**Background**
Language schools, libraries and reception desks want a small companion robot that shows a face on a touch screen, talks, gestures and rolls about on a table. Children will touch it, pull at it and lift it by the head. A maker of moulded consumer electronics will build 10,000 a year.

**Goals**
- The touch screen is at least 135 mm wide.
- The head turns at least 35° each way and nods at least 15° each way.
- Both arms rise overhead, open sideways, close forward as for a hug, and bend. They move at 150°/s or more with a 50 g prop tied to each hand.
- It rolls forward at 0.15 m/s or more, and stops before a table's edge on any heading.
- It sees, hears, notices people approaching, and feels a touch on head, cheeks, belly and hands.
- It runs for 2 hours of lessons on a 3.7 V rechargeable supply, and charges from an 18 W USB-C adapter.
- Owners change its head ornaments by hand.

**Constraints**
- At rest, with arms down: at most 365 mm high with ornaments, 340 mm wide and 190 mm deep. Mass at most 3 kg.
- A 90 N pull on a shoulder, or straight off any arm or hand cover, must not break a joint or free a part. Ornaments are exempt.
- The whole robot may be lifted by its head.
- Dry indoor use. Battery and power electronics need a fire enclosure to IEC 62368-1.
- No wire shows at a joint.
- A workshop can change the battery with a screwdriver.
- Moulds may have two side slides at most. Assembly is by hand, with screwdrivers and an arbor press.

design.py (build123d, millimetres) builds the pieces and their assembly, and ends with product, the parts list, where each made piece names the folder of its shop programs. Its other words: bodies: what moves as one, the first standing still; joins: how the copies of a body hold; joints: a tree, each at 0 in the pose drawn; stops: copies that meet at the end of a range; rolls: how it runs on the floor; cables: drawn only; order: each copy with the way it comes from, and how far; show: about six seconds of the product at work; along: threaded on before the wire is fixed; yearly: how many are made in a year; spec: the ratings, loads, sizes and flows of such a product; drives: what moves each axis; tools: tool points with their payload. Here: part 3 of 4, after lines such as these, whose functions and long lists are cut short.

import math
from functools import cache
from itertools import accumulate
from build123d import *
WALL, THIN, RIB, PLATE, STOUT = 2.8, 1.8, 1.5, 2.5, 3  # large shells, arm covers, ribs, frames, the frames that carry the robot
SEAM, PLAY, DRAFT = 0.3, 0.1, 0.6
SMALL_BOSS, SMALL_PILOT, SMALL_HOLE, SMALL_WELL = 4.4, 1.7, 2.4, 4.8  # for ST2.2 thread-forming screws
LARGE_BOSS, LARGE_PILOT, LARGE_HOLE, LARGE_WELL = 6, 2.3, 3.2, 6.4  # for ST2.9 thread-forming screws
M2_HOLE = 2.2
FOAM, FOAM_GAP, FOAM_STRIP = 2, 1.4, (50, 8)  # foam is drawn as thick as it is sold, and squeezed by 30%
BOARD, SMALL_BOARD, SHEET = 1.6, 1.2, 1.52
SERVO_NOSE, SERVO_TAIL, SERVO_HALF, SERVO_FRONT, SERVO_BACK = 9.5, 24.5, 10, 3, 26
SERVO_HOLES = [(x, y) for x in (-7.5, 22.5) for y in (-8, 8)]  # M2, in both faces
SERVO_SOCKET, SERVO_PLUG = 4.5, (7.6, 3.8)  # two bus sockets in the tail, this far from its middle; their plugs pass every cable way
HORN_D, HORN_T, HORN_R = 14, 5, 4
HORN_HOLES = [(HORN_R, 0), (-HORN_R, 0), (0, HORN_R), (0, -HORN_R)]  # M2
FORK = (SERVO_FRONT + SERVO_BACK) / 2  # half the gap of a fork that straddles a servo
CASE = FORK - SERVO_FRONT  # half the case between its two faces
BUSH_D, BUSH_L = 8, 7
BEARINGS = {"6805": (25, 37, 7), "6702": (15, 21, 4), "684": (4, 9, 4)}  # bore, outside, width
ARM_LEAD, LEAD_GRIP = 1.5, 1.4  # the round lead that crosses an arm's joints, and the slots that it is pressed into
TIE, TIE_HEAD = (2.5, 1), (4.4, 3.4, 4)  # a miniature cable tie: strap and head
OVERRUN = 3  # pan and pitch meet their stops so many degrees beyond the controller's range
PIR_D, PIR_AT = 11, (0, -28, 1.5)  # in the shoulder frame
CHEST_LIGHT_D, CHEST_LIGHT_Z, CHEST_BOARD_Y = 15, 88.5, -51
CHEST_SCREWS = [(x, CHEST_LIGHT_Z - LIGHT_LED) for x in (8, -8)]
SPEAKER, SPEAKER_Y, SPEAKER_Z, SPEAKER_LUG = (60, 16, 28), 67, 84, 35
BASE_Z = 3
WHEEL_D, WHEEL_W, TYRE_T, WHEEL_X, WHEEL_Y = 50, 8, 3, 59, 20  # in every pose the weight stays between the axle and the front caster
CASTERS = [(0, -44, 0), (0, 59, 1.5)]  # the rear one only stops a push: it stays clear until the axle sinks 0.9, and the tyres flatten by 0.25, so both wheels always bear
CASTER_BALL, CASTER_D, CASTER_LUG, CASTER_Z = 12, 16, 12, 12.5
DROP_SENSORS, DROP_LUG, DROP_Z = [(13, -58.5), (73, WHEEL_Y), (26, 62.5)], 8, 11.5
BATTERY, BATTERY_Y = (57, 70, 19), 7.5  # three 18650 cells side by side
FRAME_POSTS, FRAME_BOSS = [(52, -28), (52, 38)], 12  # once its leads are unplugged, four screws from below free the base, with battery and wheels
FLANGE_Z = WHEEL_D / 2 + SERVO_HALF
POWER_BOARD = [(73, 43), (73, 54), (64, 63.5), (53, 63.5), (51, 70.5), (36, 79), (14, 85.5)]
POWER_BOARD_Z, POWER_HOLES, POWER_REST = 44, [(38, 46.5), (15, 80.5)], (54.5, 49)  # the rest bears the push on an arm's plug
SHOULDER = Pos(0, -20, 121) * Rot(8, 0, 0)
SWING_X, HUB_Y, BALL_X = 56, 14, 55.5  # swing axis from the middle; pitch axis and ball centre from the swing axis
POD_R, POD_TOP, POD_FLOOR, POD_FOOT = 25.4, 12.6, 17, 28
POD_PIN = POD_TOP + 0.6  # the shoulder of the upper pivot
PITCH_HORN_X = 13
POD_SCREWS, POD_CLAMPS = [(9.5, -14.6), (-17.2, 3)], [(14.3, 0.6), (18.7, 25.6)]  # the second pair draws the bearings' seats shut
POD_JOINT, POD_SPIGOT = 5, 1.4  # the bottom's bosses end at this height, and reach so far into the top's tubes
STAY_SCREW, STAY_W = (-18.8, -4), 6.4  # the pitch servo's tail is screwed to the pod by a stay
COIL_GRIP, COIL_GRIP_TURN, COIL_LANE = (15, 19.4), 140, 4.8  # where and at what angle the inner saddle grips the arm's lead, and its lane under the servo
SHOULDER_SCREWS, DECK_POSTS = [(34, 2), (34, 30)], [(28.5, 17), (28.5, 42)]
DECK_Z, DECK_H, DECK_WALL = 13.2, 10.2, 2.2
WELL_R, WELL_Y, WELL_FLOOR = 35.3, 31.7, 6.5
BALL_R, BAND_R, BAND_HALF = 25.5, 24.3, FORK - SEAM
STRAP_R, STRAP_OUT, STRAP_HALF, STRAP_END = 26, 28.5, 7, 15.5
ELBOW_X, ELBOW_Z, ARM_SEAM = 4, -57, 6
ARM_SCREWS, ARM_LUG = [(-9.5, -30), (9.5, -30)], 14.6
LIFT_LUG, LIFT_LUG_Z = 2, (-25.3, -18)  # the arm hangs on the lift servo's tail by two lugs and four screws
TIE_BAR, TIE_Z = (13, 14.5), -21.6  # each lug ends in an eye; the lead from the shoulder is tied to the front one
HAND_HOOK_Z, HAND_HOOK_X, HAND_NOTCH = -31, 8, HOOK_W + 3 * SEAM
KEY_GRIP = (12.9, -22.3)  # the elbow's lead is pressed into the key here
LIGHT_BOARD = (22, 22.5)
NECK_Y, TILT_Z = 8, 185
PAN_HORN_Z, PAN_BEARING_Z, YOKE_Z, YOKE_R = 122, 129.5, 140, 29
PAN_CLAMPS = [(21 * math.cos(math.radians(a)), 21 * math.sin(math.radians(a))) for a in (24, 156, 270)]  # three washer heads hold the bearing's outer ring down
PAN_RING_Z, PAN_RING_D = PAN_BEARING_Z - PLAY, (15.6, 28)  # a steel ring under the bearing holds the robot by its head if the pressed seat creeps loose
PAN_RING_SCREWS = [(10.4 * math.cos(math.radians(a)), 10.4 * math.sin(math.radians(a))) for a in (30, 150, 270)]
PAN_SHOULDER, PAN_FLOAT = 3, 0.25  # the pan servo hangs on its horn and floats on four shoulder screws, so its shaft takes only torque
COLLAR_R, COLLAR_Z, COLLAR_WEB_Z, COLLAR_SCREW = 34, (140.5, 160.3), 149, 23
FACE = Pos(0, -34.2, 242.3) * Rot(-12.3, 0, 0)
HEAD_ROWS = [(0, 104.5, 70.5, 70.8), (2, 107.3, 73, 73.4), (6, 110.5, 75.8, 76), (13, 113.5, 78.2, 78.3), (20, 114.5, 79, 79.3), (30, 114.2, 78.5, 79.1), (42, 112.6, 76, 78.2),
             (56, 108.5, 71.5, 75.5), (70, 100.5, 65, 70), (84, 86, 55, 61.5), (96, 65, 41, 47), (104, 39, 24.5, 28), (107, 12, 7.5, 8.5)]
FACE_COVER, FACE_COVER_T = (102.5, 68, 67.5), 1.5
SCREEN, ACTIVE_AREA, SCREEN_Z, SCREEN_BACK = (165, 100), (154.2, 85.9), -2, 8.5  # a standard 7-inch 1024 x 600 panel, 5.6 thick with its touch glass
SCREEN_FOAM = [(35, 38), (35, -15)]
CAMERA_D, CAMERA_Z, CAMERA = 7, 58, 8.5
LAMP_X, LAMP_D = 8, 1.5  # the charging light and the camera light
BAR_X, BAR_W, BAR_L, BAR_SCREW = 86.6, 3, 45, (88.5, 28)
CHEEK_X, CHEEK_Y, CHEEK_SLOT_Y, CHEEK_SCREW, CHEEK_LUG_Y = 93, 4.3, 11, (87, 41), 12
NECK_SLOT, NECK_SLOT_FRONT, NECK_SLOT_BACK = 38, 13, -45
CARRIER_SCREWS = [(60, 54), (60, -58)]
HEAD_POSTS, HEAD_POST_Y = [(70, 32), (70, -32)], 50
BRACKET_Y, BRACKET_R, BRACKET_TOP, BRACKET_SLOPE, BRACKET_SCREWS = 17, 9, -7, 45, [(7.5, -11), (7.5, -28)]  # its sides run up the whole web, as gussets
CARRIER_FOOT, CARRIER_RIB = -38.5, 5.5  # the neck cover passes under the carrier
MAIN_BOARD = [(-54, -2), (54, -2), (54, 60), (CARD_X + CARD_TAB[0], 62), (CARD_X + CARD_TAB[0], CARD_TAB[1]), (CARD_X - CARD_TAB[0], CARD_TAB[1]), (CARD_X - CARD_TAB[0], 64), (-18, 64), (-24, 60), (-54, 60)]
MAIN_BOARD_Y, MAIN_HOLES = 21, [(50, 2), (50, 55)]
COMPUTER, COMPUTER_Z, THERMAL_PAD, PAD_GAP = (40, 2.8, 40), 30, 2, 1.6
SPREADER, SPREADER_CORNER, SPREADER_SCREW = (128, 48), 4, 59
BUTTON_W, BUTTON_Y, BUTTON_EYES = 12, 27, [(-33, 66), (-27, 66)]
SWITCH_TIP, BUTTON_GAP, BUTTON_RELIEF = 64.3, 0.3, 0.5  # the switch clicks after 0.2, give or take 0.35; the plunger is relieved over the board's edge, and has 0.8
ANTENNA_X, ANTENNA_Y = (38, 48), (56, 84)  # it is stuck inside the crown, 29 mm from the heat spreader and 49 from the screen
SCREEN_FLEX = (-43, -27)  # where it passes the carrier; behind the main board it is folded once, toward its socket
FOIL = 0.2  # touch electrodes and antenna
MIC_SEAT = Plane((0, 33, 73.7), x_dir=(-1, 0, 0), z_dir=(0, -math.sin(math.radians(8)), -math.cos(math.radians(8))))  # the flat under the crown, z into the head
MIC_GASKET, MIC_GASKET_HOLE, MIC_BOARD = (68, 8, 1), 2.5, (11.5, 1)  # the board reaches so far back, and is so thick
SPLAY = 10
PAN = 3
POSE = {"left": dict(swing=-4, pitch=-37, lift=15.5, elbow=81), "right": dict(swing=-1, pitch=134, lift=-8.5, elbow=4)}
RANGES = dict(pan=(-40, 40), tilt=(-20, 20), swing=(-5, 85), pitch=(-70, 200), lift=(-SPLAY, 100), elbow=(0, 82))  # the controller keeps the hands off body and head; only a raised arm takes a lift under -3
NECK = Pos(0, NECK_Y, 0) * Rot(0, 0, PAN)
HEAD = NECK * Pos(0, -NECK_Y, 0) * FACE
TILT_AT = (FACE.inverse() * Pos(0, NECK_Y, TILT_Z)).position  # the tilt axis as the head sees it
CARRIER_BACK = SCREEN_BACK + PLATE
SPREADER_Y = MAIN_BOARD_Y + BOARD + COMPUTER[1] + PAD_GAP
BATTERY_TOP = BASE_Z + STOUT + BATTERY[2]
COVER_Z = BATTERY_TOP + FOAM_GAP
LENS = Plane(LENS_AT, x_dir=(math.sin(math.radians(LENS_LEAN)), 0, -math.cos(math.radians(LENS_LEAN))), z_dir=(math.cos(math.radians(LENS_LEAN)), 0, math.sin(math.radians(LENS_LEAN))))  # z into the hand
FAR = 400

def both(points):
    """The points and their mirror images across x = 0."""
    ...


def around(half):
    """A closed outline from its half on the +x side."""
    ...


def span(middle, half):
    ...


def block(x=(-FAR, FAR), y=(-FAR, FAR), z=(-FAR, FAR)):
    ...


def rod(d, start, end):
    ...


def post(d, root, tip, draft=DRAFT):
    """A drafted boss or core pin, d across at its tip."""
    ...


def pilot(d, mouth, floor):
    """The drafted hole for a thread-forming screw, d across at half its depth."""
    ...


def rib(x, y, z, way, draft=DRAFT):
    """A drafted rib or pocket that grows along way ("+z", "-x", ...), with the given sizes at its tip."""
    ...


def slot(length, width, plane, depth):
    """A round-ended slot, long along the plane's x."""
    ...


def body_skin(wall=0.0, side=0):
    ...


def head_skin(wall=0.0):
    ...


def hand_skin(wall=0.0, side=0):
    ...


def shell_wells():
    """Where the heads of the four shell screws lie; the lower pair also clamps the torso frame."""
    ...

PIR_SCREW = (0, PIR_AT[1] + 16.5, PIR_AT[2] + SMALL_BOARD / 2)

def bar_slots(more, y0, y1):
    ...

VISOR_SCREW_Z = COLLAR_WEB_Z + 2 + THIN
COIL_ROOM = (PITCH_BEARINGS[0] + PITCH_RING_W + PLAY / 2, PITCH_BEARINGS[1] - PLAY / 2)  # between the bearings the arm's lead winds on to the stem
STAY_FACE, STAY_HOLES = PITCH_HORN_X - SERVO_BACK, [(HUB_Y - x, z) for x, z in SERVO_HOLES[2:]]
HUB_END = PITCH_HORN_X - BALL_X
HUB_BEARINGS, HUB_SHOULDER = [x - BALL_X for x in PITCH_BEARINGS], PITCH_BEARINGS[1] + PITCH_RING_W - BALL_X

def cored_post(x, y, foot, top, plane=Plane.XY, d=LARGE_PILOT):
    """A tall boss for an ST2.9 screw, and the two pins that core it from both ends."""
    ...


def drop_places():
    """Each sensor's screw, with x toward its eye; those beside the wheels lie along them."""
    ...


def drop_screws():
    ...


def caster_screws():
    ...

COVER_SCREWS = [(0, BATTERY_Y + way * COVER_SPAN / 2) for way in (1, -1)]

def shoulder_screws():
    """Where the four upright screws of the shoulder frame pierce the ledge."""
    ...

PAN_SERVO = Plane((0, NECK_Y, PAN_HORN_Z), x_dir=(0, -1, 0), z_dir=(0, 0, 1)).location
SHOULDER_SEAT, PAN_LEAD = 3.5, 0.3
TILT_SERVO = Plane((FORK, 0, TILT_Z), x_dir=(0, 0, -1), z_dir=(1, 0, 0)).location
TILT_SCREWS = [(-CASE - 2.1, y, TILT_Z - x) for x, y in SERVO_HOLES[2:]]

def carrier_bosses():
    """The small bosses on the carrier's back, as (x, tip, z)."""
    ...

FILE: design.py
def make_head_carrier():
    backward = Plane((0, 0, 0), x_dir=(1, 0, 0), z_dir=(0, 1, 0))
    posts = [cored_post(x, -z, SCREEN_BACK, HEAD_POST_Y, backward) for x, z in both(HEAD_POSTS)]
    with BuildPart() as carrier:
        with BuildSketch(Plane.XZ.offset(-CARRIER_BACK)):
            Polygon(*around([(0, CARRIER_FOOT), (NECK_SLOT + 1, CARRIER_FOOT), (55, -62), (65, -62), (79, -38), (79, 40), (64, 59), (34, 70.5), (0, 70.5)]), align=None)
            with Locations(*both(CARRIER_SCREWS)):
                Circle(SMALL_HOLE / 2, mode=Mode.SUBTRACT)
            with Locations(SCREEN_FLEX):  # the screen's flex comes through here
                RectangleRounded(26, 10, 3, mode=Mode.SUBTRACT)
            with Locations((0, CAMERA_Z + CAMERA / 2 + 2.5)):  # and the camera's here
                SlotOverall(14, 4, mode=Mode.SUBTRACT)
        extrude(amount=PLATE)
        add([boss for boss, pins in posts] + [post(SMALL_BOSS - 0.2, (x, CARRIER_BACK - 1, z), (x, y, z)) for x, y, z in carrier_bosses()])
        ribs = [(span(0, HEAD_POSTS[0][0]), span(z, RIB / 2)) for z in (HEAD_POSTS[0][1] + 8, 12)] + [(span(x, RIB / 2), (-32, 40.5)) for x in (HEAD_POSTS[0][0], -HEAD_POSTS[0][0])] + [(span(x, RIB / 2), (CARRIER_FOOT + 3, 40)) for x in (15, -15)]
        ribs += [(span(0, 15), span(z, RIB / 2)) for x, z in BRACKET_SCREWS] + [(span(x, RIB / 2), (z, 40)) for x, z in both(BRACKET_SCREWS[1:])]  # brace the bosses that carry the head
        add([rib(x, (CARRIER_BACK - 1, CARRIER_BACK + CARRIER_RIB), z, "+y") for x, z in ribs])
        add([pin for boss, pins in posts for pin in pins] + [pilot(SMALL_PILOT, (x, y, z), (x, y - 7, z)) for x, y, z in carrier_bosses()], mode=Mode.SUBTRACT)
    return carrier.part


def bracket_side():
    """The corners of a side, in y and z from the tilt axis: along the foot, round the eye and up the slope."""
    web, top, slope = BRACKET_Y - TILT_AT.Y, BRACKET_TOP - TILT_AT.Z, math.radians(BRACKET_SLOPE)
    knee = BRACKET_R * math.tan(slope / 2)
    return [(web, -BRACKET_R), (BRACKET_R, -BRACKET_R), (BRACKET_R, knee), (BRACKET_R - (top - knee) * math.tan(slope), top), (web, top)]


def make_tilt_bracket():
    y, z = TILT_AT.Y, TILT_AT.Z
    outer = FORK + SHEET
    with BuildPart() as bracket:
        with BuildSketch(Plane.XY.offset(z - BRACKET_R)) as channel:
            Polygon(*around([(0, BRACKET_Y), (outer, BRACKET_Y), (outer, y + BRACKET_R + 1), (FORK, y + BRACKET_R + 1), (FORK, BRACKET_Y + SHEET), (0, BRACKET_Y + SHEET)]), align=None)
            fillet([v for v in channel.vertices() if abs(v.X) > 1 and v.Y < BRACKET_Y + 0.1], 2 * SHEET)
            fillet([v for v in channel.vertices() if abs(abs(v.X) - FORK) < 0.1 and v.Y < y - 1], SHEET)
        extrude(amount=BRACKET_TOP - z + BRACKET_R)
        with BuildSketch(Plane.YZ) as side:
            Polygon(*((y + a, z + b) for a, b in bracket_side()), align=None)
            fillet(side.vertices().group_by(Axis.X)[-1], BRACKET_R - PLAY)
        extrude(amount=outer, both=True, mode=Mode.INTERSECT)
        add([rod(SMALL_HOLE, (a, BRACKET_Y, b), (a, BRACKET_Y + SHEET, b)) for a, b in both(BRACKET_SCREWS)], mode=Mode.SUBTRACT)
        add([rod(M2_HOLE, (FORK, y + a, z + b), (outer, y + a, z + b)) for a, b in HORN_HOLES] + [rod(BUSH_D + 2 * PLAY, (-FORK, y, z), (-outer, y, z))], mode=Mode.SUBTRACT)
    return bracket.part


def make_heat_spreader():
    with BuildPart() as spreader:
        with BuildSketch():
            RectangleRounded(*SPREADER, SPREADER_CORNER)
            with GridLocations(2 * SPREADER_SCREW, 0, 2, 1):
                Circle(SMALL_HOLE / 2, mode=Mode.SUBTRACT)
        extrude(amount=SHEET)
    return spreader.part


def make_light_guide():
    floor = FACE_COVER_T + WALL
    with BuildPart() as guide:
        add(bar_slots(0, FACE_COVER_T, floor)[0])
        add(block(span(BAR_X, 3), (floor, floor + RIB), span(0, BAR_L / 2 + 2)))
        add([rib(span(BAR_X, 2), (floor + 1, SCREEN_BACK), span(z, RIB / 2), "+y") for z in (BAR_L / 2 + 0.8, -BAR_L / 2 - 0.8)])
    return guide.part


def plunger_relief(more=0.0):
    return block(span(0, 2), (MAIN_BOARD_Y - 1, MAIN_BOARD_Y + BOARD + SEAM + more), (SWITCH_TIP - 1, SWITCH_TIP + BUTTON_GAP + BUTTON_RELIEF + more))


def make_power_button():
    (far, z), (x, _) = BUTTON_EYES
    crown, foot = HEAD_ROWS[4][2] + 0.4, SWITCH_TIP + BUTTON_GAP
    with BuildPart() as button:
        with BuildSketch(Plane.XZ.offset(-MAIN_BOARD_Y)):
            with Locations(((far + x) / 2, z)):
                SlotCenterToCenter(x - far, 6)
            with Locations(*BUTTON_EYES):
                Circle(SMALL_HOLE / 2, mode=Mode.SUBTRACT)
            Polygon((x, z + 1.8), (0, z + 1.8), (0, z + 3), (x, z + 3), align=None)  # the spring arm
        extrude(amount=-PLATE)
        add(rib(span(0, 1.2), (MAIN_BOARD_Y, MAIN_BOARD_Y + BOARD + 2), (foot, crown - 1), "+y"))  # the plunger
        add(plunger_relief(), mode=Mode.SUBTRACT)
        add(rib(span(0, BUTTON_W / 2 - 0.1), (MAIN_BOARD_Y, BUTTON_Y), (crown - 2.2, crown), "+y"))
    return button.part


# ================================================================ Circuit boards, bare
def bare_board(outline, holes, thickness):
    with BuildPart() as board:
        with BuildSketch():
            Polygon(*outline, align=None)
            for hole in holes:
                with Locations(hole):
                    Circle(SMALL_HOLE / 2, mode=Mode.SUBTRACT)
        extrude(amount=thickness, dir=(0, 0, 1))
    return board.part


BOARDS = {  # outline, screw holes, thickness
    "Power board": (around(POWER_BOARD), both(POWER_HOLES), BOARD),
    "Main board": ([(x, -z) for x, z in reversed(MAIN_BOARD)], [(x, -z) for x, z in both(MAIN_HOLES)], BOARD),
    "Microphone board": (around([(MIC_GASKET[0] / 2, -MIC_GASKET[1] / 2), (MIC_GASKET[0] / 2, 4.5), (20, MIC_BOARD[0])]), [], MIC_BOARD[1]),
    "Face light board": ([(-31.5, -5), (31.5, -5), (31.5, 5), (-31.5, 5)], both([(BAR_SCREW[1], 0)]), SMALL_BOARD),
    "Light board": (around([(LIGHT_BOARD[0] / 2, -3), (LIGHT_BOARD[0] / 2, LIGHT_BOARD[1] - 3)]), both([(SERVO_HOLES[1][1], 0)]), SMALL_BOARD),
}
POWER_PLUGS = dict(battery=(-15.5, 46.8), thermistor=(5.5, 47), left=(64.5, 48.8), right=(-64.5, 48.8), wheels=(-28, 47), pan=(15.5, 47), tilt=(27, 47),
                   head=(-20.7, 73.8), speaker=(-41, 71.5), chest=(-13.5, 60), pir=(-13.5, 66.3), left_drops=(39.5, 70.8), right_drops=(26, 74))
MAIN_PLUGS = dict(neck=(0, 2.4), screen=(-30.4, 29.7), left=(50, 20), right=(-50, 44), camera=(-13.1, 56.6), microphones=(-36, 56), antenna=(17.05, 1.5))  # x, z
MIC_PLUG, MIC_TOUCH, LIGHT_PLUG, LIGHT_TOUCH, FACE_TOUCH = (6, 7.8), (-9, 7.8), (0, 8.5), (7.3, 6.4), (-19, 0)


def make_power_board():
    return bare_board(*BOARDS["Power board"])


def make_main_board():
    return bare_board(*BOARDS["Main board"])


def make_microphone_board():
    return bare_board(*BOARDS["Microphone board"])


def make_face_light_board():
    return bare_board(*BOARDS["Face light board"])


def make_light_board():
    return bare_board(*BOARDS["Light board"])


# ================================================================ Bought parts
UP = (Align.CENTER, Align.CENTER, Align.MIN)
DOWN = (Align.CENTER, Align.CENTER, Align.MAX)
SERVO_TAP = 6.5


@cache
def make_servo_case():
    with BuildPart() as case:
        with BuildSketch(Plane.XY.offset(-SERVO_BACK)):
            with Locations(((SERVO_TAIL - SERVO_NOSE) / 2, 0)):
                RectangleRounded(SERVO_NOSE + SERVO_TAIL, 2 * SERVO_HALF, 1)
        extrude(amount=SERVO_BACK - SERVO_FRONT)
        add([rod(HORN_D + 0.2, (0, 0, 0), (0, 0, -HORN_T - 0.2)), rod(6.1, (0, 0, 0), (0, 0, -HORN_T - 5)), rod(2.5, (0, 0, -SERVO_BACK), (0, 0, SERVO_TAP - SERVO_BACK))], mode=Mode.SUBTRACT)
        add([rod(2, (x, y, z), (x, y, z + way * SERVO_TAP)) for x, y in SERVO_HOLES for z, way in ((-SERVO_FRONT, -1), (-SERVO_BACK, 1))], mode=Mode.SUBTRACT)
        add([block((SERVO_TAIL - 4, SERVO_TAIL + 1), span(y, SERVO_PLUG[1] / 2), span(-FORK, SERVO_PLUG[0] / 2)) for y in (SERVO_SOCKET, -SERVO_SOCKET)], mode=Mode.SUBTRACT)
    return case.part


@cache
def make_servo_horn():
    with BuildPart() as horn:
        Cylinder(HORN_D / 2, HORN_T, align=DOWN)
        chamfer(horn.edges().sort_by(Axis.Z)[-1], 0.3)
        with Locations(*HORN_HOLES):
            Hole(1)
        Cylinder(3, HORN_T + 4.9, align=DOWN)
    return horn.part


def make_screw(d, length, head_d, head_h, point):
    with BuildPart() as screw:
        with BuildSketch(Plane.XZ):
            Polygon((0, -length), (d / 2 - point[0], -length), (d / 2, point[1] - length), (d / 2, 0), (head_d / 2, 0), (head_d / 2, head_h / 2), (head_d / 3, head_h), (0, head_h), align=None)
        revolve(axis=Axis.Z)
        add(block(span(0, d / 2), span(0, d / 8), (head_h / 3, head_h)).fuse(block(span(0, d / 8), span(0, d / 2), (head_h / 3, head_h))), mode=Mode.SUBTRACT)
    return screw.part


def make_shoulder_screw():
    """From the shoulder's foot."""
    length = PLATE + 2 * PAN_FLOAT
    with BuildPart() as screw:
        with Locations((0, 0, length)):
            add(make_screw(2, length + 4, 4.5, 1.8, (0.25, 0.25)))
        Cylinder(PAN_SHOULDER / 2, length, align=UP)
    return screw.part


def make_washer_head_screw():
    with BuildPart() as screw:
        add(make_screw(2.9, 9.5, 5.5, 2.35, (1.15, 2.3)))
        Cylinder(7.5 / 2, 0.6, align=UP)
    return screw.part


def make_bearing_ring(name, outer):
    bore, outside, width = BEARINGS[name]
    split = bore + 0.32 * (outside - bore)
    with BuildPart() as ring:
        Cylinder((outside if outer else split) / 2, width, align=UP)
        Hole((split + 0.2 if outer else bore) / 2)
        chamfer(ring.edges().filter_by(GeomType.CIRCLE).group_by(SortBy.RADIUS)[-1 if outer else 0], 0.2)
    return ring.part


def make_caster_housing():
    with BuildPart() as housing:
        with Locations((0, 0, 3.5)):
            Cylinder(CASTER_D / 2, CASTER_Z - 1, align=UP)
        with BuildSketch(Plane.XY.offset(CASTER_Z)):
            SlotOverall(2 * CASTER_LUG + 7, 7)
            with GridLocations(2 * CASTER_LUG, 0, 2, 1):
                Circle(SMALL_HOLE / 2, mode=Mode.SUBTRACT)
        extrude(amount=2)
        with Locations((0, 0, CASTER_BALL / 2)):
            Sphere(CASTER_BALL / 2 + PLAY / 2, mode=Mode.SUBTRACT)
    return housing.part


def make_caster_ball():
    with BuildPart() as caster:
        Sphere(CASTER_BALL / 2)
    return caster.part


def make_drop_sensor():
    with BuildPart() as sensor:
        add(block((-3, DROP_LUG + 5), span(0, 3), (0, SMALL_BOARD)))
        Hole(SMALL_HOLE / 2)
        add([block(span(DROP_LUG, 3), span(0, 2), (-6, 0)), block(span(DROP_LUG, 2.5), span(0, 2), (SMALL_BOARD, 5))])
    return sensor.part


def make_pir_sensor():
    x, y, z = PIR_AT
    with BuildPart() as sensor:
        with Locations(PIR_AT):
            Sphere(PIR_D / 2 - 0.05)
        add([rod(PIR_D, (x, y + 0.3, z), (x, y + 7, z)), block(span(0, 5), (y + 6, y + 19.5), span(z, SMALL_BOARD / 2))])
        add(rod(SMALL_HOLE, (0, PIR_SCREW[1], z - 1), (0, PIR_SCREW[1], z + 1)), mode=Mode.SUBTRACT)
    return sensor.part


def make_battery():
    with BuildPart() as battery:
        Box(*BATTERY, align=UP)
        fillet(battery.edges().filter_by(Axis.Y), 6)
    return battery.part


def make_speaker():
    with BuildPart() as speaker:
        add(block(span(0, SPEAKER[0] / 2), (-SPEAKER[1], 0), span(0, SPEAKER[2] / 2)))
        fillet(speaker.edges().filter_by(Axis.Y), 2)
        add(slot(2 * SPEAKER_LUG + 8, 8, Plane((0, FOAM_GAP - 10, 0), x_dir=(1, 0, 0), z_dir=(0, -1, 0)), PLATE))
        add([slot(46, 20, Plane((0, 0, 0), x_dir=(1, 0, 0), z_dir=(0, -1, 0)), 2), *(rod(LARGE_HOLE, (x, 0, 0), (x, -20, 0)) for x in (SPEAKER_LUG, -SPEAKER_LUG))], mode=Mode.SUBTRACT)
    return speaker.part


def make_screen():
    with BuildPart() as screen:
        add(block(span(0, SCREEN[0] / 2), (FACE_COVER_T, SCREEN_BACK - FOAM_GAP), span(SCREEN_Z, SCREEN[1] / 2)))
        with BuildSketch(Plane.XZ.offset(-FACE_COVER_T)):  # inside the rim tape, clear adhesive fills the gap to the cover
            Rectangle(*ACTIVE_AREA)
        extrude(amount=-PLAY, mode=Mode.SUBTRACT)
    return screen.part


def make_camera():
    floor, back = FACE_COVER_T + WALL, SCREEN_BACK - FOAM_GAP
    with BuildPart() as camera:
        add([block(span(0, CAMERA / 2), (floor, back), span(CAMERA_Z, CAMERA / 2)), rod(CAMERA_D - 0.6, (0, FACE_COVER_T + 0.5, CAMERA_Z), (0, floor, CAMERA_Z))])
        add([block(span(0, LAMP_X + 1), (back - 0.2, back), span(CAMERA_Z, 1.5)), *(block(span(x, 0.8), (back - 1, back), span(CAMERA_Z, 0.8)) for x in (LAMP_X, -LAMP_X))])  # its flex carries the two lights
    return camera.part


def foil(skin, wall, zone):
    """A self-adhesive touch electrode or antenna as it lies on the inside of a wall."""
    with BuildPart() as electrode:
        add(skin(wall + PLAY / 2) & zone)
        add(skin(wall + PLAY / 2 + FOIL), mode=Mode.SUBTRACT)
    return electrode.part


def make_belly_foil():
    return foil(body_skin, WALL, block(span(0, 20), (-FAR, 0), (48, 68)))


def make_crown_foil():
    return foil(head_skin, WALL, block(span(0, 20), (47, 66), (0, FAR)))


def make_antenna():
    return foil(head_skin, WALL, block(ANTENNA_X, ANTENNA_Y, (0, FAR)))


def make_cheek_foil(side):
    return foil(head_skin, WALL, block((0, side * FAR), (25, 45), span(0, 20)))


def make_hand_foil():
    return foil(hand_skin, THIN, block(span(0, 10), (0, FAR), (-25, -13)))


def make_cable_tie():
    """Drawn tight round the eye's bar and the lead, with its tail cut off."""
    (width, thickness), (long, high, wide) = TIE, TIE_HEAD
    room = (TIE_BAR[1] - TIE_BAR[0] + ARM_LEAD + PLAY, LIFT_LUG - SEAM)
    with BuildPart() as tie:
        with BuildSketch():
            RectangleRounded(room[0] + 2 * thickness, room[1] + 2 * thickness, thickness)
            Rectangle(*room, mode=Mode.SUBTRACT)
        extrude(amount=width / 2, both=True)
        add(block(span(0, long / 2), (-room[1] / 2 - high, -room[1] / 2 - PLAY), span(0, wide / 2)))
    return tie.part


def make_slab(length, width, thickness):
    """The computer module, its thermal pad and the foam pads."""
    with BuildPart() as slab:
        Box(length, width, thickness, align=UP)
    return slab.part


# ================================================================ Where everything sits
FITTED = []  # (piece, station, body, place)
M2, M2_LONG, M25 = "Screw M2x6", "Screw M2x8", "Screw M2.5x12"  # they go into the servos, and have a locking patch
SMALL_SHORT, SMALL, SMALL_LONG, LARGE, LARGE_LONG = "Screw ST2.2x6.5", "Screw ST2.2x8", "Screw ST2.2x9.5", "Screw ST2.9x9.5", "Screw ST2.9x13"
SHOULDERED, WASHERED = "Shoulder screw M2", "Washer-head screw ST2.9x9.5"
X, Y, Z = Vector(1, 0, 0), Vector(0, 1, 0), Vector(0, 0, 1)


def fit(piece, station, body, *places):
    FITTED.extend((piece, station, body, place) for place in places)


def seat(frame, point, out, across=None):
    """A place in a frame, with its z pointing out."""
    return frame * Plane(point, x_dir=across, z_dir=out).location


def fit_servo(station, place, case_body, horn_body, kind="Servo", turned=0.0):
    fit(f"{kind} case", station, case_body, place)
    fit(f"{kind} horn", station, horn_body, place * Rot(0, 0, turned))


def fit_bearing(name, station, place, inner_body, outer_body):
    fit(f"Bearing {name} inner", station, inner_body, place)
    fit(f"Bearing {name} outer", station, outer_body, place)


def fit_bush(station, servo, body):
    fit("Idler bush", f"{station} bush", body, seat(servo, (0, 0, -SERVO_BACK), -Z))
    fit(M25, f"{station} bush screw", body, seat(servo, (0, 0, -SERVO_BACK - BUSH_L), -Z))


def on_side(side, place):
    """The place on the left (side = 1), or its image on the right, for a piece that is mirrored in its own x."""
    plane = Plane(place)
    image = lambda v: Vector(side * v.X, v.Y, v.Z)
    return Plane(image(plane.origin), x_dir=side * image(plane.x_dir), z_dir=image(plane.z_dir)).location


def links(swing, pitch, lift, elbow):
    """The frames of a left arm's links."""
    pod = SHOULDER * Pos(SWING_X, 0, 0) * Rot(0, 0, -swing)
    hub = pod * Pos(BALL_X, HUB_Y, 0) * Rot(-pitch, 0, 0)
    upper = hub * Rot(0, -SPLAY - lift, 0)
    return dict(pod=pod, hub=hub, upper=upper, fore=upper * Pos(ELBOW_X, 0, ELBOW_Z) * Rot(-elbow, 0, 0))


SIDES = {"left": 1, "right": -1}
ARMS = {name: links(**POSE[name]) for name in SIDES}
WORLD = Location()

def fit_side(name):
    """One arm and one wheel. Pieces that are alike on both sides are turned over, the others mirrored."""
    side, pose = SIDES[name], POSE[name]
    pod, hub, upper, fore = ARMS[name].values()
    bodies = {link: f"{name} {link}" for link in ("pod", "hub", "upper", "fore", "wheel")} | {"base": "base"}
    half_turn = 90 - 90 * side

    def put(piece, station, body, *places, over=Z):
        fit(piece, f"{name} {station}", bodies[body], *(on_side(side, place) * Rot(*(over * half_turn)) for place in places))

    def servo(station, place, case_body, horn_body, turned):
        put("Servo case", station, case_body, place)
        put("Servo horn", station, horn_body, place * Rot(0, 0, turned))

    def bush(station, place, body):
        put("Idler bush", f"{station} bush", body, seat(place, (0, 0, -SERVO_BACK), -Z))
        put(M25, f"{station} bush screw", body, seat(place, (0, 0, -SERVO_BACK - BUSH_L), -Z))

    def bearing(size, station, place, inner_body, outer_body):
        put(f"Bearing {size} inner", station, inner_body, place)
        put(f"Bearing {size} outer", station, outer_body, place)

    def horn_screws(station, place, body, holes=HORN_HOLES):
        put(M2, f"{station} horn screws", body, *(place * Pos(x, y, PLATE) for x, y in holes))

    axle = seat(WORLD, (WHEEL_X, WHEEL_Y, WHEEL_D / 2), X, -Y)
    servo("wheel servo", axle, "base", "wheel", 0)
    put("Wheel", "wheel", "wheel", axle)
    put("Tyre", "tyre", "wheel", axle)
    horn_screws("wheel", axle, "wheel")

    swing = seat(SHOULDER, (SWING_X, 0, -POD_FOOT), Z, Y)
    servo("swing servo", swing, "base", "pod", -pose["swing"])
    put(M2_LONG, "swing servo screws", "base", *(swing * Pos(x, y, PLATE - SERVO_FRONT) for x, y in SERVO_HOLES))
    put(f"Pod bottom {name}", "pod bottom", "pod", pod, over=Vector())
    horn_screws("swing", pod * Pos(0, 0, -POD_FOOT), "pod")
    put(f"Pod top {name}", "pod top", "pod", pod, over=Vector())
    put(SMALL, "pod screws", "pod", *(pod * Pos(x, y, POD_JOINT + THIN) for x, y in POD_SCREWS + POD_CLAMPS))
    bearing("684", "swing bearing", pod * Pos(0, 0, POD_PIN), "pod", "base")

    servo("pitch servo", seat(pod, (PITCH_HORN_X, HUB_Y, 0), X, -Y), "pod", "hub", -pose["pitch"])
    put("Servo stay", "stay", "pod", pod, over=Y)
    put(M2, "stay screws", "pod", *(seat(pod, (STAY_FACE - PLATE, y, z), -X) for y, z in STAY_HOLES))
    put(SMALL, "stay foot screw", "pod", pod * Pos(*STAY_SCREW, PLATE / 2))
    for end, x in zip(("inner", "outer"), HUB_BEARINGS):
        bearing("6702", f"{end} pitch bearing", seat(hub, (x, 0, 0), X), "hub", "pod")
    put("Shoulder yoke", "yoke", "hub", hub, over=Y)
    horn_screws("pitch", seat(hub, (HUB_END, 0, 0), X, Z), "hub", HORN_HOLES[:2])
    put("Ball cap", "back cap", "hub", hub, over=Y)
    put("Ball cap", "front cap", "hub", hub * Rot(180, 0, 0), over=Y)

    lift = seat(upper, (0, -FORK, 0), -Y, -Z)
    servo("lift servo", lift, "upper", "hub", -SPLAY - pose["lift"])
    horn_screws("lift", seat(hub, (0, -FORK, 0), -Y, Z), "hub")
    bush("lift", lift, "upper")
    put("Arm frame", "frame", "upper", upper)
    for end, out in (("front", -Y), ("back", Y)):
        put(M2, f"{end} lift screws", "upper", *(seat(upper, Vector(y, 0, -x) + out * (CASE + LIFT_LUG), out) for x, y in SERVO_HOLES[2:]))
    put("Cable tie", "tie", "upper", upper * Pos((sum(TIE_BAR) + ARM_LEAD) / 2, -CASE - LIFT_LUG / 2, TIE_Z), over=Vector())
    put(f"Outer cover {name}", "outer cover", "upper", upper, over=Vector())
    put(f"Inner cover {name}", "inner cover", "upper", upper, over=Vector())
    put(SMALL, "cover screws", "upper", *(seat(upper, (-2, y, z), -X) for y, z in ARM_SCREWS))

    elbow = seat(fore, (-FORK, 0, 0), -X, -Z)
    servo("elbow servo", elbow, "fore", "upper", -pose["elbow"])
    horn_screws("elbow", seat(upper, (ELBOW_X - FORK, 0, ELBOW_Z), -X, Z), "upper")
    bush("elbow", elbow, "fore")
    put("Elbow drum", "drum", "fore", fore)
    put(M2_LONG, "drum screws", "fore", *(seat(fore, (BAND_HALF, y, -x), X) for x, y in SERVO_HOLES))
    put("Light board", "hand board", "fore", seat(fore, (-CASE, 0, -SERVO_HOLES[2][0]), -X, Y), over=Vector())
    put(M2, "hand board screws", "fore", *(seat(fore, (-CASE - SMALL_BOARD, y, -x), -X) for x, y in SERVO_HOLES[2:]))
    put(f"Hand front {name}", "hand front", "fore", fore, over=Vector())
    put(f"Hand back {name}", "hand back", "fore", fore, over=Vector())
    put("Hand foil", "foil", "fore", fore, over=Vector())
    put("Hand lens", "lens", "fore", fore * LENS.location)


def fit_body():
    upright = lambda points, z: [Pos(p[0], p[1], z) for p in points]
    fit("Base plate", "base plate", "base", WORLD)
    for (x, y, z), end in zip(CASTERS, ("front", "rear")):
        fit("Caster housing", f"{end} caster", "base", Pos(x, y, z))
        fit("Caster ball", f"{end} caster", f"{end} caster", Pos(x, y, z + CASTER_BALL / 2))
    fit(SMALL, "caster screws", "base", *(Pos(x, y, z + 2) for x, y, z in caster_screws()))
    fit("Drop sensor", "drop sensors", "base", *drop_places())
    fit(SMALL_SHORT, "drop sensor screws", "base", *upright(drop_screws(), DROP_Z + SMALL_BOARD))
    fit("Battery", "battery", "base", Pos(0, BATTERY_Y, BASE_Z + STOUT))
    fit("Foam strip", "battery foam", "base", *(Pos(x, BATTERY_Y, BATTERY_TOP) * Rot(0, 0, 90) for x in (BATTERY[0] / 3 - 1, 1 - BATTERY[0] / 3)))
    fit("Battery cover", "battery cover", "base", Pos(0, BATTERY_Y, COVER_Z))
    fit(LARGE, "battery cover screws", "base", *upright(COVER_SCREWS, COVER_Z + SHEET))
    fit("Torso frame", "torso frame", "base", WORLD)
    fit(LARGE_LONG, "base screws", "base", *(seat(WORLD, (x, y, FLANGE_Z - WALL), -Z) for x, y in both(FRAME_POSTS)))
    fit_servo("pan servo", PAN_SERVO, "base", "neck", "Neck servo", PAN)
    fit(SHOULDERED, "pan servo screws", "base", *(PAN_SERVO * Pos(x, y, -SERVO_FRONT) for x, y in SERVO_HOLES))
    fit("Power board", "power board", "base", Pos(0, 0, POWER_BOARD_Z))
    fit(SMALL, "power board screws", "base", *upright(both(POWER_HOLES), POWER_BOARD_Z + BOARD))
    fit("Shoulder frame", "shoulder frame", "base", SHOULDER)
    fit(LARGE, "shoulder screws", "base", *(Pos(p + Z * SHOULDER_SEAT) for p in shoulder_screws()))
    fit("Front shell", "front shell", "base", WORLD)
    fit("Belly foil", "belly foil", "base", WORLD)
    fit("Chest diffuser", "diffuser", "base", WORLD)
    fit("Light board", "chest board", "base", seat(WORLD, (0, CHEST_BOARD_Y + SMALL_BOARD, CHEST_SCREWS[0][1]), -Y, X))
    fit(SMALL, "chest board screws", "base", *(seat(WORLD, (x, CHEST_BOARD_Y + SMALL_BOARD, z), Y) for x, z in CHEST_SCREWS))
    fit("Rear shell", "rear shell", "base", WORLD)
    fit("Speaker", "speaker", "base", Pos(0, SPEAKER_Y - FOAM_GAP, SPEAKER_Z))
    fit("Speaker gasket", "gasket", "base", seat(WORLD, (0, SPEAKER_Y - FOAM_GAP, SPEAKER_Z), Y, X))
    fit(LARGE, "speaker screws", "base", *(seat(WORLD, (x, SPEAKER_Y - 10 - PLATE, SPEAKER_Z), -Y) for x in (SPEAKER_LUG, -SPEAKER_LUG)))
    fit(LARGE_LONG, "shell screws", "base", *(seat(WORLD, p, Y) for p in shell_wells()))
    fit("Deck", "deck", "base", SHOULDER)
    fit("PIR sensor", "pir", "base", SHOULDER)
    fit(SMALL, "pir screw", "base", seat(SHOULDER, Vector(PIR_SCREW) - Z * SMALL_BOARD, -Z))
    fit(LARGE, "deck screws", "base", *(SHOULDER * Pos(x, y, WELL_FLOOR + DECK_WALL) for x, y in both(DECK_POSTS)))


def fit_head():
    behind = lambda points, y: [seat(HEAD, (x, y, z), Y, X) for x, z in points]
    over_under = lambda x, z: both([(x, z), (x, -z)])
    fit_bearing("6805", "pan bearing", NECK * Pos(0, 0, PAN_BEARING_Z), "neck", "base")
    fit(WASHERED, "pan bearing screws", "base", *(Pos(x, NECK_Y + y, PAN_BEARING_Z + BEARINGS["6805"][2]) for x, y in PAN_CLAMPS))
    fit("Neck yoke", "neck yoke", "neck", NECK)
    fit("Neck ring", "neck ring", "neck", NECK * Pos(0, 0, PAN_RING_Z - SHEET))
    fit(SMALL_SHORT, "neck ring screws", "neck", *(seat(NECK, (x, y, PAN_RING_Z - SHEET), -Z) for x, y in PAN_RING_SCREWS))
    fit(M2, "pan horn screws", "neck", *(NECK * Pos(x, y, PAN_HORN_Z + PLATE) for x, y in HORN_HOLES))
    fit_servo("tilt servo", NECK * TILT_SERVO, "neck", "head", "Neck servo", FACE.orientation.X)
    fit(M2_LONG, "tilt servo screws", "neck", *(seat(NECK, p, -X) for p in TILT_SCREWS))
    fit("Collar", "collar", "neck", NECK)
    fit("Neck cover", "neck cover", "neck", NECK)
    fit(SMALL_LONG, "collar screws", "neck", *(NECK * Pos(x, 0, VISOR_SCREW_Z) for x in (COLLAR_SCREW, -COLLAR_SCREW)))
    fit("Tilt bracket", "bracket", "head", HEAD)
    fit(M2, "tilt horn screws", "head", *(seat(HEAD, TILT_AT + Vector(FORK + SHEET, y, z), X) for y, z in HORN_HOLES))
    fit_bush("tilt", NECK * TILT_SERVO, "neck")
    fit(SMALL, "bracket screws", "head", *behind(both(BRACKET_SCREWS), BRACKET_Y + SHEET))
    for piece in ("Face surround", "Face cover", "Screen", "Camera", "Head carrier", "Power button", "Cheek left", "Cheek right", "Head shell", "Ear left", "Ear right", "Crown foil", "Antenna", "Cheek foil left", "Cheek foil right"):
        fit(piece, piece.lower(), "head", HEAD)
    fit("Microphone gasket", "microphone gasket", "head", HEAD * MIC_SEAT.location)
    fit("Microphone board", "microphones", "head", HEAD * MIC_SEAT.offset(MIC_GASKET[2]).location)
    fit("Light guide", "light guides", "head", HEAD, HEAD * Rot(0, 180, 0))
    fit("Face light board", "face boards", "head", *(seat(HEAD, (side * BAR_SCREW[0], SCREEN_BACK + SMALL_BOARD, 0), -Y, side * Z) for side in (1, -1)))
    fit(SMALL_SHORT, "face board screws", "head", *behind(over_under(*BAR_SCREW), SCREEN_BACK + SMALL_BOARD))
    fit("Foam strip", "screen foam", "head", *(seat(HEAD, (x, SCREEN_BACK, z), -Y, X) for x, z in both(SCREEN_FOAM)))
    fit("Foam pad", "camera foam", "head", seat(HEAD, (0, SCREEN_BACK, CAMERA_Z), -Y, X))
    fit(SMALL, "carrier screws", "head", *behind(both(CARRIER_SCREWS), CARRIER_BACK))
    fit("Main board", "main board", "head", *behind([(0, 0)], MAIN_BOARD_Y))
    fit("Computer module", "computer", "head", *behind([(0, COMPUTER_Z)], MAIN_BOARD_Y + BOARD))
    fit(SMALL, "main board screws", "head", *behind(both(MAIN_HOLES), MAIN_BOARD_Y + BOARD))
    fit("Thermal pad", "thermal pad", "head", *behind([(0, COMPUTER_Z)], SPREADER_Y - PAD_GAP))
    fit("Heat spreader", "spreader", "head", *behind([(0, COMPUTER_Z)], SPREADER_Y))
    fit(SMALL, "spreader screws", "head", *behind(both([(SPREADER_SCREW, COMPUTER_Z)]), SPREADER_Y + SHEET))
    fit(SMALL, "button screws", "head", *behind(BUTTON_EYES, MAIN_BOARD_Y + PLATE))
    fit(SMALL, "cheek screws", "head", *behind(over_under(*CHEEK_SCREW), CHEEK_LUG_Y + 2.1))
    fit(LARGE, "head screws", "head", *behind(both(HEAD_POSTS), HEAD_POST_Y + WALL))


fit_body()
fit_side("left")
fit_side("right")
fit_head()
NAMES = [f"{piece}-{sum(other[0] == piece for other in FITTED[:k + 1])}" for k, (piece, *rest) in enumerate(FITTED)]


def copies(piece, shape):
    return [place * shape for name, station, body, place in FITTED if name == piece]


def at(station):
    """The names of the copies at a station."""
    return [name for name, entry in zip(NAMES, FITTED) if entry[1] == station]


def point(frame, p=(0, 0, 0), side=1):
    x, y, z = (frame * Pos(*p)).position
    return [round(side * x, 3), round(y, 3), round(z, 3)]


def way(frame, direction, side=1):
    x, y, z = (frame * Pos(*direction)).position - frame.position
    return [round(side * x, 5), round(y, 5), round(z, 5)]


# ================================================================ Joints and drives
# Arm and wheel servos stall at 0.52 N m on 5 V, the two of the neck at 0.93; they are rated at a third of that.
# Worst cases, with the payload and 200 degrees a second reached in 0.3 s: tilt 0.23 + 0.05 N m, pitch and lift 0.11 + 0.02.
def hinge(name, on, moves, frame, axis, side=1, limits=None, drawn=0):
    joint = {"name": name, "type": "hinge", "on": on, "moves": moves, "at": point(frame, side=side), "axis": way(frame, side * axis, side)}
    return joint | ({"range": [limit - drawn for limit in limits]} if limits else {})


JOINTS = [hinge("pan", "base", "neck", NECK * Pos(0, 0, PAN_BEARING_Z + 3), Z, 1, RANGES["pan"], PAN), hinge("tilt", "neck", "head", NECK * Pos(0, 0, TILT_Z), -X, 1, RANGES["tilt"])]
DRIVES = [{"joint": joint, "by": at(f"{joint} servo"), "rated": 0.3, "peak": 0.93, "speed": 200} for joint in ("pan", "tilt")]
for name, side in SIDES.items():
    chain = ["base", *(f"{name} {link}" for link in ARMS[name])]
    for k, (joint, axis) in enumerate((("swing", -Z), ("pitch", -X), ("lift", -Y), ("elbow", -X))):
        frame = list(ARMS[name].values())[k] * Pos(HUB_BEARINGS[1] + 2 if joint == "pitch" else 0, 0, 0)
        JOINTS.append(hinge(f"{name} {joint}", chain[k], chain[k + 1], frame, axis, side, RANGES[joint], POSE[name][joint]))
    JOINTS.append(hinge(f"{name} wheel", "base", f"{name} wheel", Pos(side * WHEEL_X, WHEEL_Y, WHEEL_D / 2), X))
    DRIVES += [{"joint": f"{name} {joint}", "by": at(f"{name} {joint} servo"), "rated": 0.17, "peak": 0.52, "speed": 345 if joint == "wheel" else 200} for joint in ("swing", "pitch", "lift", "elbow", "wheel")]
for joint in JOINTS:
    if joint["name"] in ("right pitch", "right elbow"):
        joint["after"] = {"right lift": 45}
STOPS = [{"joint": joint, "at": limit + sense * OVERRUN - drawn, "between": [*at(moving), *at(fixed)]} for joint, drawn, moving, fixed in (("pan", PAN, "neck yoke", "torso frame"), *((f"{name} pitch", POSE[name]["pitch"], f"{name} yoke", f"{name} pod bottom") for name in SIDES))
         for limit, sense in zip(RANGES[joint.split()[-1]], (-1, 1))]
JOINTS += [hinge(f"{end} caster", "base", f"{end} caster", Pos(x, y, z + CASTER_BALL / 2), X) for (x, y, z), end in zip(CASTERS, ("front", "rear"))]  # the balls roll every way


# ================================================================ Order of assembly
def step(station, direction=None, travel=20, *others):
    names = [f"@{station[1:]}"] if station[0] == "@" else [name for s in (station, *others) for name in at(s)]
    return {"put": names} | ({"from": list(direction), "travel": travel} if direction else {})


def screws(station):
    """Screws go in along their own axes, all those of one direction at once."""
    place = next(entry[3] for entry in FITTED if entry[1] == station)
    return step(station, way(place, Z), 16)


def group(name, *steps):
    return {"group": name, "steps": list(steps)}


def arm_steps(name):
    side, s = SIDES[name], lambda station: f"{name} {station}"
    pod, hub, upper, fore = (lambda direction, frame=frame: way(frame, direction, side) for frame in ARMS[name].values())
    palm = group(s("palm"), step(s("hand back")), step(s("foil"), fore(-Y), 35))
    forearm = group(s("forearm"), step(s("drum")), step(s("elbow servo"), fore(-X), 30), screws(s("drum screws")), step(s("elbow bush"), fore(X)), screws(s("elbow bush screw")),
                    step(s("hand board"), fore(-X)), screws(s("hand board screws")), step("@" + s("palm"), fore(Y), 35), step(s("lens"), fore(-Y), 45), step(s("hand front"), fore(-Y), 35))
    core = group(s("arm core"), step(s("frame")), step(s("lift servo"), upper(X), 30), screws(s("front lift screws")), screws(s("back lift screws")))
    arm = group(s("arm"), step(s("yoke")), step(s("outer pitch bearing"), hub(-X)), step(s("inner pitch bearing"), hub(-X)), step(s("pitch servo"), hub(-X)), screws(s("pitch horn screws")),
                step(s("stay"), hub(-X)), screws(s("stay screws")),
                step("@" + s("arm core"), hub(X), 50), screws(s("lift horn screws")), step(s("lift bush"), hub(Y)), screws(s("lift bush screw")), {"put": at(s("tie")), "in_place": "tied"},
                step(s("front cap"), hub(-Y)), step(s("back cap"), hub(Y)), step("@" + s("forearm"), upper(X), 60), screws(s("elbow horn screws")),
                step(s("outer cover"), upper(X), 40), screws(s("cover screws")), step(s("inner cover"), upper(-X), 35))
    return [palm, forearm, core, arm, step(s("pod bottom"), pod(Z), 50), screws(s("swing horn screws")), step("@" + s("arm"), pod(Z), 50), screws(s("stay foot screw")),
            step(s("pod top"), pod(Z), 25), screws(s("pod screws")), step(s("swing bearing"), pod(Z), 10)]


def wheel_steps(name):
    out, s = X * SIDES[name], lambda station: f"{name} {station}"
    tyred = group(s("tyred wheel"), step(s("wheel")), step(s("tyre"), out))
    return [tyred, group(s("drive"), step(s("wheel servo")), step("@" + s("tyred wheel"), out), screws(s("wheel horn screws"))), step("@" + s("drive"), Z, 50)]


LEANING, REARWARD = way(SHOULDER, Z), way(HEAD, Y)
ORDER = [
    step("base plate"), step("drop sensors", Z), screws("drop sensor screws"), step("front caster", Z), step("rear caster", Z), screws("caster screws"),
    *wheel_steps("left"), *wheel_steps("right"), step("battery", Z, 40), step("battery foam", Z), step("battery cover", Z, 30), screws("battery cover screws"),
    group("torso", step("torso frame"), step("pan servo", -Z, 100), screws("pan servo screws")), step("@torso", Z, 40), screws("base screws"),
    step("power board", Z), screws("power board screws"),
    group("shoulders", step("shoulder frame"), step("left swing servo", way(SHOULDER, -Z)), screws("left swing servo screws"), step("right swing servo", way(SHOULDER, -Z)), screws("right swing servo screws")),
    step("@shoulders", Z, 80), screws("shoulder screws"), *arm_steps("left"), *arm_steps("right"),
    group("belly", step("front shell"), step("belly foil", Y), step("diffuser", Y), step("chest board", Y), screws("chest board screws")), step("@belly", -Y, 110),
    group("shoulder deck", step("deck"), {"put": at("pir"), "path": [way(SHOULDER, Y * 6.5), way(SHOULDER, -Z * 30)]}, screws("pir screw")), step("@shoulder deck", LEANING, 50), screws("deck screws"),
    group("sealed speaker", step("speaker"), step("gasket", Y)),
    group("back", step("rear shell"), step("@sealed speaker", -Y, 30), screws("speaker screws")), step("@back", Y, 120), screws("shell screws"),  # the power board's plugs lie behind it
    group("pan unit", step("neck yoke"), step("pan bearing", -Z), step("neck ring", -Z), screws("neck ring screws")), step("@pan unit", Z, 40), screws("pan bearing screws"), screws("pan horn screws"),
    step("tilt servo", Z, 30), screws("tilt servo screws"), step("collar", Z, 60), step("neck cover", Z, 50), screws("collar screws"),
    step("bracket", way(HEAD, Z), 40), screws("tilt horn screws"), step("tilt bush", way(HEAD, -X)), screws("tilt bush screw"),
    *(group(f"{name} cheek", step(f"cheek {name}"), step(f"cheek foil {name}", way(HEAD, -side * X))) for name, side in SIDES.items()),
    group("microphone strip", step("microphones"), step("microphone gasket", way(HEAD, -MIC_SEAT.z_dir))),
    group("crown", step("head shell"), step("crown foil", way(HEAD, -Z)), step("antenna", way(HEAD, -Z)), step("@microphone strip", way(HEAD, MIC_SEAT.z_dir))),
    group("carrier", step("head carrier"), step("screen foam", way(HEAD, -Y)), step("camera foam", way(HEAD, -Y))),
    group("mounted board", step("main board"), step("computer", REARWARD)),
    group("face", step("face surround"), step("face cover", way(HEAD, -Y)), step("screen", REARWARD), step("camera", REARWARD), step("light guides", REARWARD),
          step("face boards", REARWARD), screws("face board screws"), step("@carrier", REARWARD), screws("carrier screws"),
          step("@mounted board", REARWARD), screws("main board screws"), step("thermal pad", REARWARD), step("spreader", REARWARD), screws("spreader screws"),
          step("power button", REARWARD), screws("button screws"), step("@left cheek", REARWARD, 60), step("@right cheek", REARWARD, 60), screws("cheek screws")),
    step("@face", way(HEAD, -Y), 120), screws("bracket screws"), {"put": ["@crown"], "path": [way(HEAD, Y * 20), way(NECK, (0, 100, 20))]}, screws("head screws"), step("ear left", way(HEAD, Z)), step("ear right", way(HEAD, Z)),
]

JOINS = [[*at("face cover"), *at("face surround"), "glue"], [*at("screen"), *at("face cover"), "glue"], [*at("antenna"), *at("head shell"), "glue"], [*at("computer"), *at("main board"), "solder"], [at("pan bearing")[0], *at("neck yoke"), "press"],
         [*at("thermal pad"), *at("computer"), "glue"], [*at("belly foil"), *at("front shell"), "glue"], [*at("crown foil"), *at("head shell"), "glue"]]
JOINS += [[pad, *at(on), "glue"] for pads, on in (("battery foam", "battery"), ("screen foam", "head carrier"), ("camera foam", "head carrier"), ("gasket", "speaker"), ("microphone gasket", "microphones"), ("microphone gasket", "head shell")) for pad in at(pads)]
for name in SIDES:
    pair = lambda a, b, how: [at(f"{name} {a}")[0], at(f"{name} {b}")[0], how]
    JOINS += [pair("tyre", "wheel", "overmould"), pair("swing bearing", "pod top", "press"), pair("tie", "frame", "tie"), pair("front cap", "yoke", "snap"), pair("back cap", "yoke", "snap"),
              pair("inner cover", "frame", "press"), pair("inner cover", "frame", "snap"), pair("hand front", "drum", "snap"), pair("hand back", "drum", "snap"), [*at(f"ear {name}"), *at("head shell"), "snap"],
              pair("foil", "hand back", "glue"), [*at(f"cheek foil {name}"), *at(f"cheek {name}"), "glue"]]
    JOINS += [pair(f"{end} pitch bearing", "yoke", "press") for end in ("inner", "outer")]  # their outer rings are shut in between the pod's halves

# ================================================================ Cables
# Rails
#   USB-C inlet, 5 V 3 A or (asked for by the PD chip) 9 V 2 A -> charger on the power board -> 5 A fuse -> battery, 3.7 V 9.1 Ah, with its own protection and thermistor, on a 30 A XT30.
#   System: the charger's SYS side. It follows the cell: 4.4 V on the adapter, 2.9 V in the head with a low cell and 14 A drawn; 13 W at most. Nothing hangs on it without a converter:
#     a 3.3 V buck-boost -> controller and sensors; and by three 2 A contacts of the neck cable -> the main board's 3.8 V buck-boost (2 A, from 2.5 V up) -> computer and its 3.3 and 1.8 V regulators,
#     and its 5 V step-up -> amplifier, screen (0.75 A PTC) and face and chest lamps (1.1 A PTC). Off is the charger's ship mode, which the head's button ends.
#   Drives: battery -> 15 A fuse -> servo switch, which closes over 7 ms with 1 A of inrush -> four step-up converters, each 5 V 4 A with a 3 A PTC: left arm, right arm, neck, wheels.
# Drives: each servo has its own bridge, position sensor and current limit (1.5 A, neck 1.8 A); the controller keeps each plug within 3 A, and all within 30 W (10.3 A at 3.3 V). There are no brakes and no fan.
#   Left and right plug -> swing -> pitch -> lift -> elbow servo -> hand light board; wheel plug -> right -> left wheel servo; pan and tilt have a plug each.
#   Each has three wires (ground, 5 V and data) and comes with its keyed plugs on. Where they lie still or hang free they are loose 22 AWG wires (24 AWG to the light boards, for their PH plugs).
#   The three leads that cross an arm's joints are round: three twisted, finely stranded 26 AWG FEP wires of 0.7, 1.5 across in all. The one from pitch to lift is laid through the stem's window before the inner bearing goes on.
#     Pitch: gripped in the pod's saddle and the strap's groove, it winds 39 mm on to the stem (R8.4) from a rolling loop (R11.3) between the bearings.
#     Lift: from the groove over the idler and across the servo to its tie, R10 or more. Elbow: from the frame's slot round the horn, R8.5 or more, and R7 into the drum's key.
# The antenna has a 50 ohm coaxial lead to the main board.
# Stop: the head's button (neck cable) opens the servo switch directly, which cuts all twelve drives; so does a reset by the controller's watchdog. Face and voice stay on.
# Sensors: PIR and six drop sensors -> power board; belly and hand foils -> their light boards; cheek foils (by the face boards), crown foil and microphones (by the microphone board),
#   screen, touch panel and camera -> main board. Speaker, 4 ohm 3 W <- power board <- neck cable <- amplifier.
# The leads to rear shell, head shell, cheeks and hands have a loop, and are plugged in while their cover is held beside its place.
BUS_CABLE, LEAD, FOIL_LEAD, FLEX, NECK_BUNDLE, BATTERY_LEAD = 1.3, 1, 0.5, 0.3, 4.5, 2.4
CABLE_BEND, XT30_RISE = 4.2, 17  # radius, in diameters; the battery's leads run straight through their plug, and turn above it
STATIC_BEND, WINDOW_TURN = 4.7, 33  # an arm lead's radius where it lies still; it leaves the stem's window at this angle from the window's middle
SH_HEIGHT, PH_HEIGHT, XH_HEIGHT, VH_HEIGHT, XT30_HEIGHT = 4.3, 6, 7, 11, 11  # where a lead leaves its socket


def cable(d, finish, *legs, side=1):
    """A cable along a chain of corners, each rounded. A leg is a body, its frame and the corners in that frame; a corner's fourth number is its own radius."""
    corners = [(body, Vector(point(frame, p[:3], side))) for body, frame, *places in legs for p in places]
    radii = [p[3] if len(p) > 3 else CABLE_BEND * d for body, frame, *places in legs for p in places]
    runs = [b - a for (_, a), (_, b) in zip(corners, corners[1:])]
    wanted = [0, *(r * math.tan(math.radians(a.get_angle(b)) / 2) for r, a, b in zip(radii[1:], runs, runs[1:])), 0]
    shares = [min(1, run.length / (a + b)) for run, a, b in zip(runs, wanted, wanted[1:])]
    stations = [(*corners[0], runs[0])]
    for k, (body, corner) in enumerate(corners[1:-1], 1):
        reach = wanted[k] * min(shares[k - 1], shares[k])
        before, after, turn = runs[k - 1].normalized(), runs[k].normalized(), math.radians(runs[k - 1].get_angle(runs[k]))
        crest = [(body, corner + (after - before).normalized() * reach * math.tan(turn / 4), before + after)] if turn > 1 else []
        stations += [(body, corner - before * reach, before), *crest, (body, corner + after * reach, after)]
    stations.append((*corners[-1], runs[-1]))
    kept = [b for a, b in zip([None, *stations], stations) if a is None or (b[1] - a[1]).length > 0.4]
    return {"d": d, "finish": finish, "through": [[body, point(WORLD, tuple(place)), way(WORLD, run.normalized())] for body, place, run in kept]}


def from_plug(name, height, rise, shift=0.0):
    """The first two corners of a cable that leaves an upright socket of the power board."""
    x, y = POWER_PLUGS[name]
    return [(x + shift, y, POWER_BOARD_Z + BOARD + height), (x + shift, y, POWER_BOARD_Z + BOARD + height + rise)]


def wound(x, centre, r, start, end):
    """The corners of an arc about x, from one angle to another."""
    count = math.ceil(abs(end - start) / 65)
    turn = math.radians(end - start) / count
    angles = [math.radians(start) + (k + 0.5) * turn for k in range(count)]
    return [(x, centre[0] + r / math.cos(turn / 2) * math.cos(a), centre[1] + r / math.cos(turn / 2) * math.sin(a), r) for a in angles]


def pitch_coil(pitch):
    """From the saddle's grip along the pod's floor, round a loop that rolls by half of what the stem takes up, and on to the stem."""
    x, r, floor = sum(COIL_ROOM) / 2, (BEARINGS["6702"][0] + ARM_LEAD) / 2 + PLAY, THIN - POD_FLOOR + ARM_LEAD / 2 + 2 * PLAY
    loop, (grip_x, grip_y), slope = (r - floor) / 2, COIL_GRIP, math.tan(math.radians(COIL_GRIP_TURN))
    apex = HUB_Y + 1 - loop - math.radians(RANGES["pitch"][1] - pitch) * r / 2
    grip = [(COIL_LANE, 20, floor, STATIC_BEND), *((at, grip_y + (at - grip_x) * slope, floor, STATIC_BEND) for at in (10.5, x))]
    turn = [(x, apex, z, loop) for z in (floor, r)] if apex > -8 else [(x, 0, floor, loop), *((x - 4, apex, z, loop) for z in (floor, r)), (x, 0, r, loop)]  # far out it follows the pod's wall
    return [*grip, *turn, *wound(x, (HUB_Y, 0), r, 90, WINDOW_TURN - pitch)]

def arm_cables(name):
    side, pose = SIDES[name], POSE[name]
    pod, hub, upper, fore = (lambda *places, link=link: (f"{name} {link}", ARMS[name][link], *places) for link in ARMS[name])
    flat, twisted = (lambda *legs, d=d: cable(d, "black rubber", *legs, side=side) for d in (BUS_CABLE, ARM_LEAD))
    socket, swing_z, pitch_x, coil_x = SERVO_TAIL - 2.5, -POD_FOOT - FORK, PITCH_HORN_X - FORK, sum(COIL_ROOM) / 2 - BALL_X
    plug_z, touch_z, touch_x = -SERVO_HOLES[2][0] - LIGHT_PLUG[1], -SERVO_HOLES[2][0] - LIGHT_TOUCH[1], -CASE - SMALL_BOARD - 1.5
    coil, tied, (grip_y, grip_z) = pitch_coil(pose["pitch"]), (TIE_BAR[1] + ARM_LEAD / 2, -CASE - LIFT_LUG / 2), KEY_GRIP
    elbow_loop = [(-16.2, 5.4, ELBOW_Z - 1, 12), (-13.5, 3, ELBOW_Z - 13.5, 12)] if pose["elbow"] > 45 else [(-17, 2, ELBOW_Z + 9, 9), (-15.5, 17.6, ELBOW_Z + 8, 9), (-5, 15.6, ELBOW_Z - 1, 9)]
    return [
        flat(("base", WORLD, *from_plug("left", VH_HEIGHT, 10)), ("base", SHOULDER, (SWING_X - SERVO_SOCKET, 40, swing_z), (SWING_X - SERVO_SOCKET, socket, swing_z))),
        twisted(("base", SHOULDER, *((SWING_X + SERVO_SOCKET, y, z) for y, z in ((socket, swing_z), (38, swing_z), (38, -25))), (SWING_X, 29, -25), (SWING_X - 19, 20, -26, 10)),
                pod((-18, 9, -27), (-10.5, 4.5, -27), (-10.5, 4.5, -12.9), (-7, -17.5, -12.9), (pitch_x, -18.5, SERVO_SOCKET), (pitch_x, HUB_Y - socket, SERVO_SOCKET))),
        twisted(pod((pitch_x, HUB_Y - socket, -SERVO_SOCKET), (pitch_x, -17.4, -SERVO_SOCKET), (COIL_LANE, -17.4, coil[0][2]), *coil),
                hub(*wound(coil_x, (3.05, 2), STATIC_BEND, WINDOW_TURN, -90), (coil_x, -2.4, -2.7, STATIC_BEND), (-27.6, -2.4, 0, STATIC_BEND), (-26, 8.2, 0, STRAP_R), (-22.2, 15.45, 0, STATIC_BEND), (-17.5, 15.45, 0, 12), (-10.5, 13.2, 0, 9), (-2, 13.2, 6.2, 9)),
                upper((19, 12.5, 3, 12), (19.5, -8, -5, 12), (*tied, TIE_Z + 7, 12), (*tied, -34.5, STATIC_BEND), (SERVO_SOCKET, 0, -34.5), (SERVO_SOCKET, 0, -socket))),
        twisted(upper((-SERVO_SOCKET, 0, -socket), (-SERVO_SOCKET, 0, -29), (-15, 0, -38.8), *elbow_loop),
                fore((-10, grip_y, -10.5, 9), (-10, grip_y, grip_z, 7), (11.6, grip_y, grip_z), *((x, y, HAND_HOOK_Z - 0.8) for x, y in ((11.6, grip_y), (11.6, 2.4), (0, SERVO_SOCKET))), (0, SERVO_SOCKET, -socket))),
        flat(fore((0, -SERVO_SOCKET, -socket), (0, -SERVO_SOCKET, -29), (4, -7.8, -32), (12, -6.6, -32), (12, 1.6, plug_z), (PH_HEIGHT - CASE, 0, plug_z))),
        cable(FOIL_LEAD, "black rubber", fore((8, 23.2, -20), (8, 18, -21), (-16, 17, -22), (-17.5, side * 14, -24), (touch_x, side * 16.5, touch_z), (touch_x, side * (LIGHT_TOUCH[0] + 3), touch_z)), side=side),
    ]
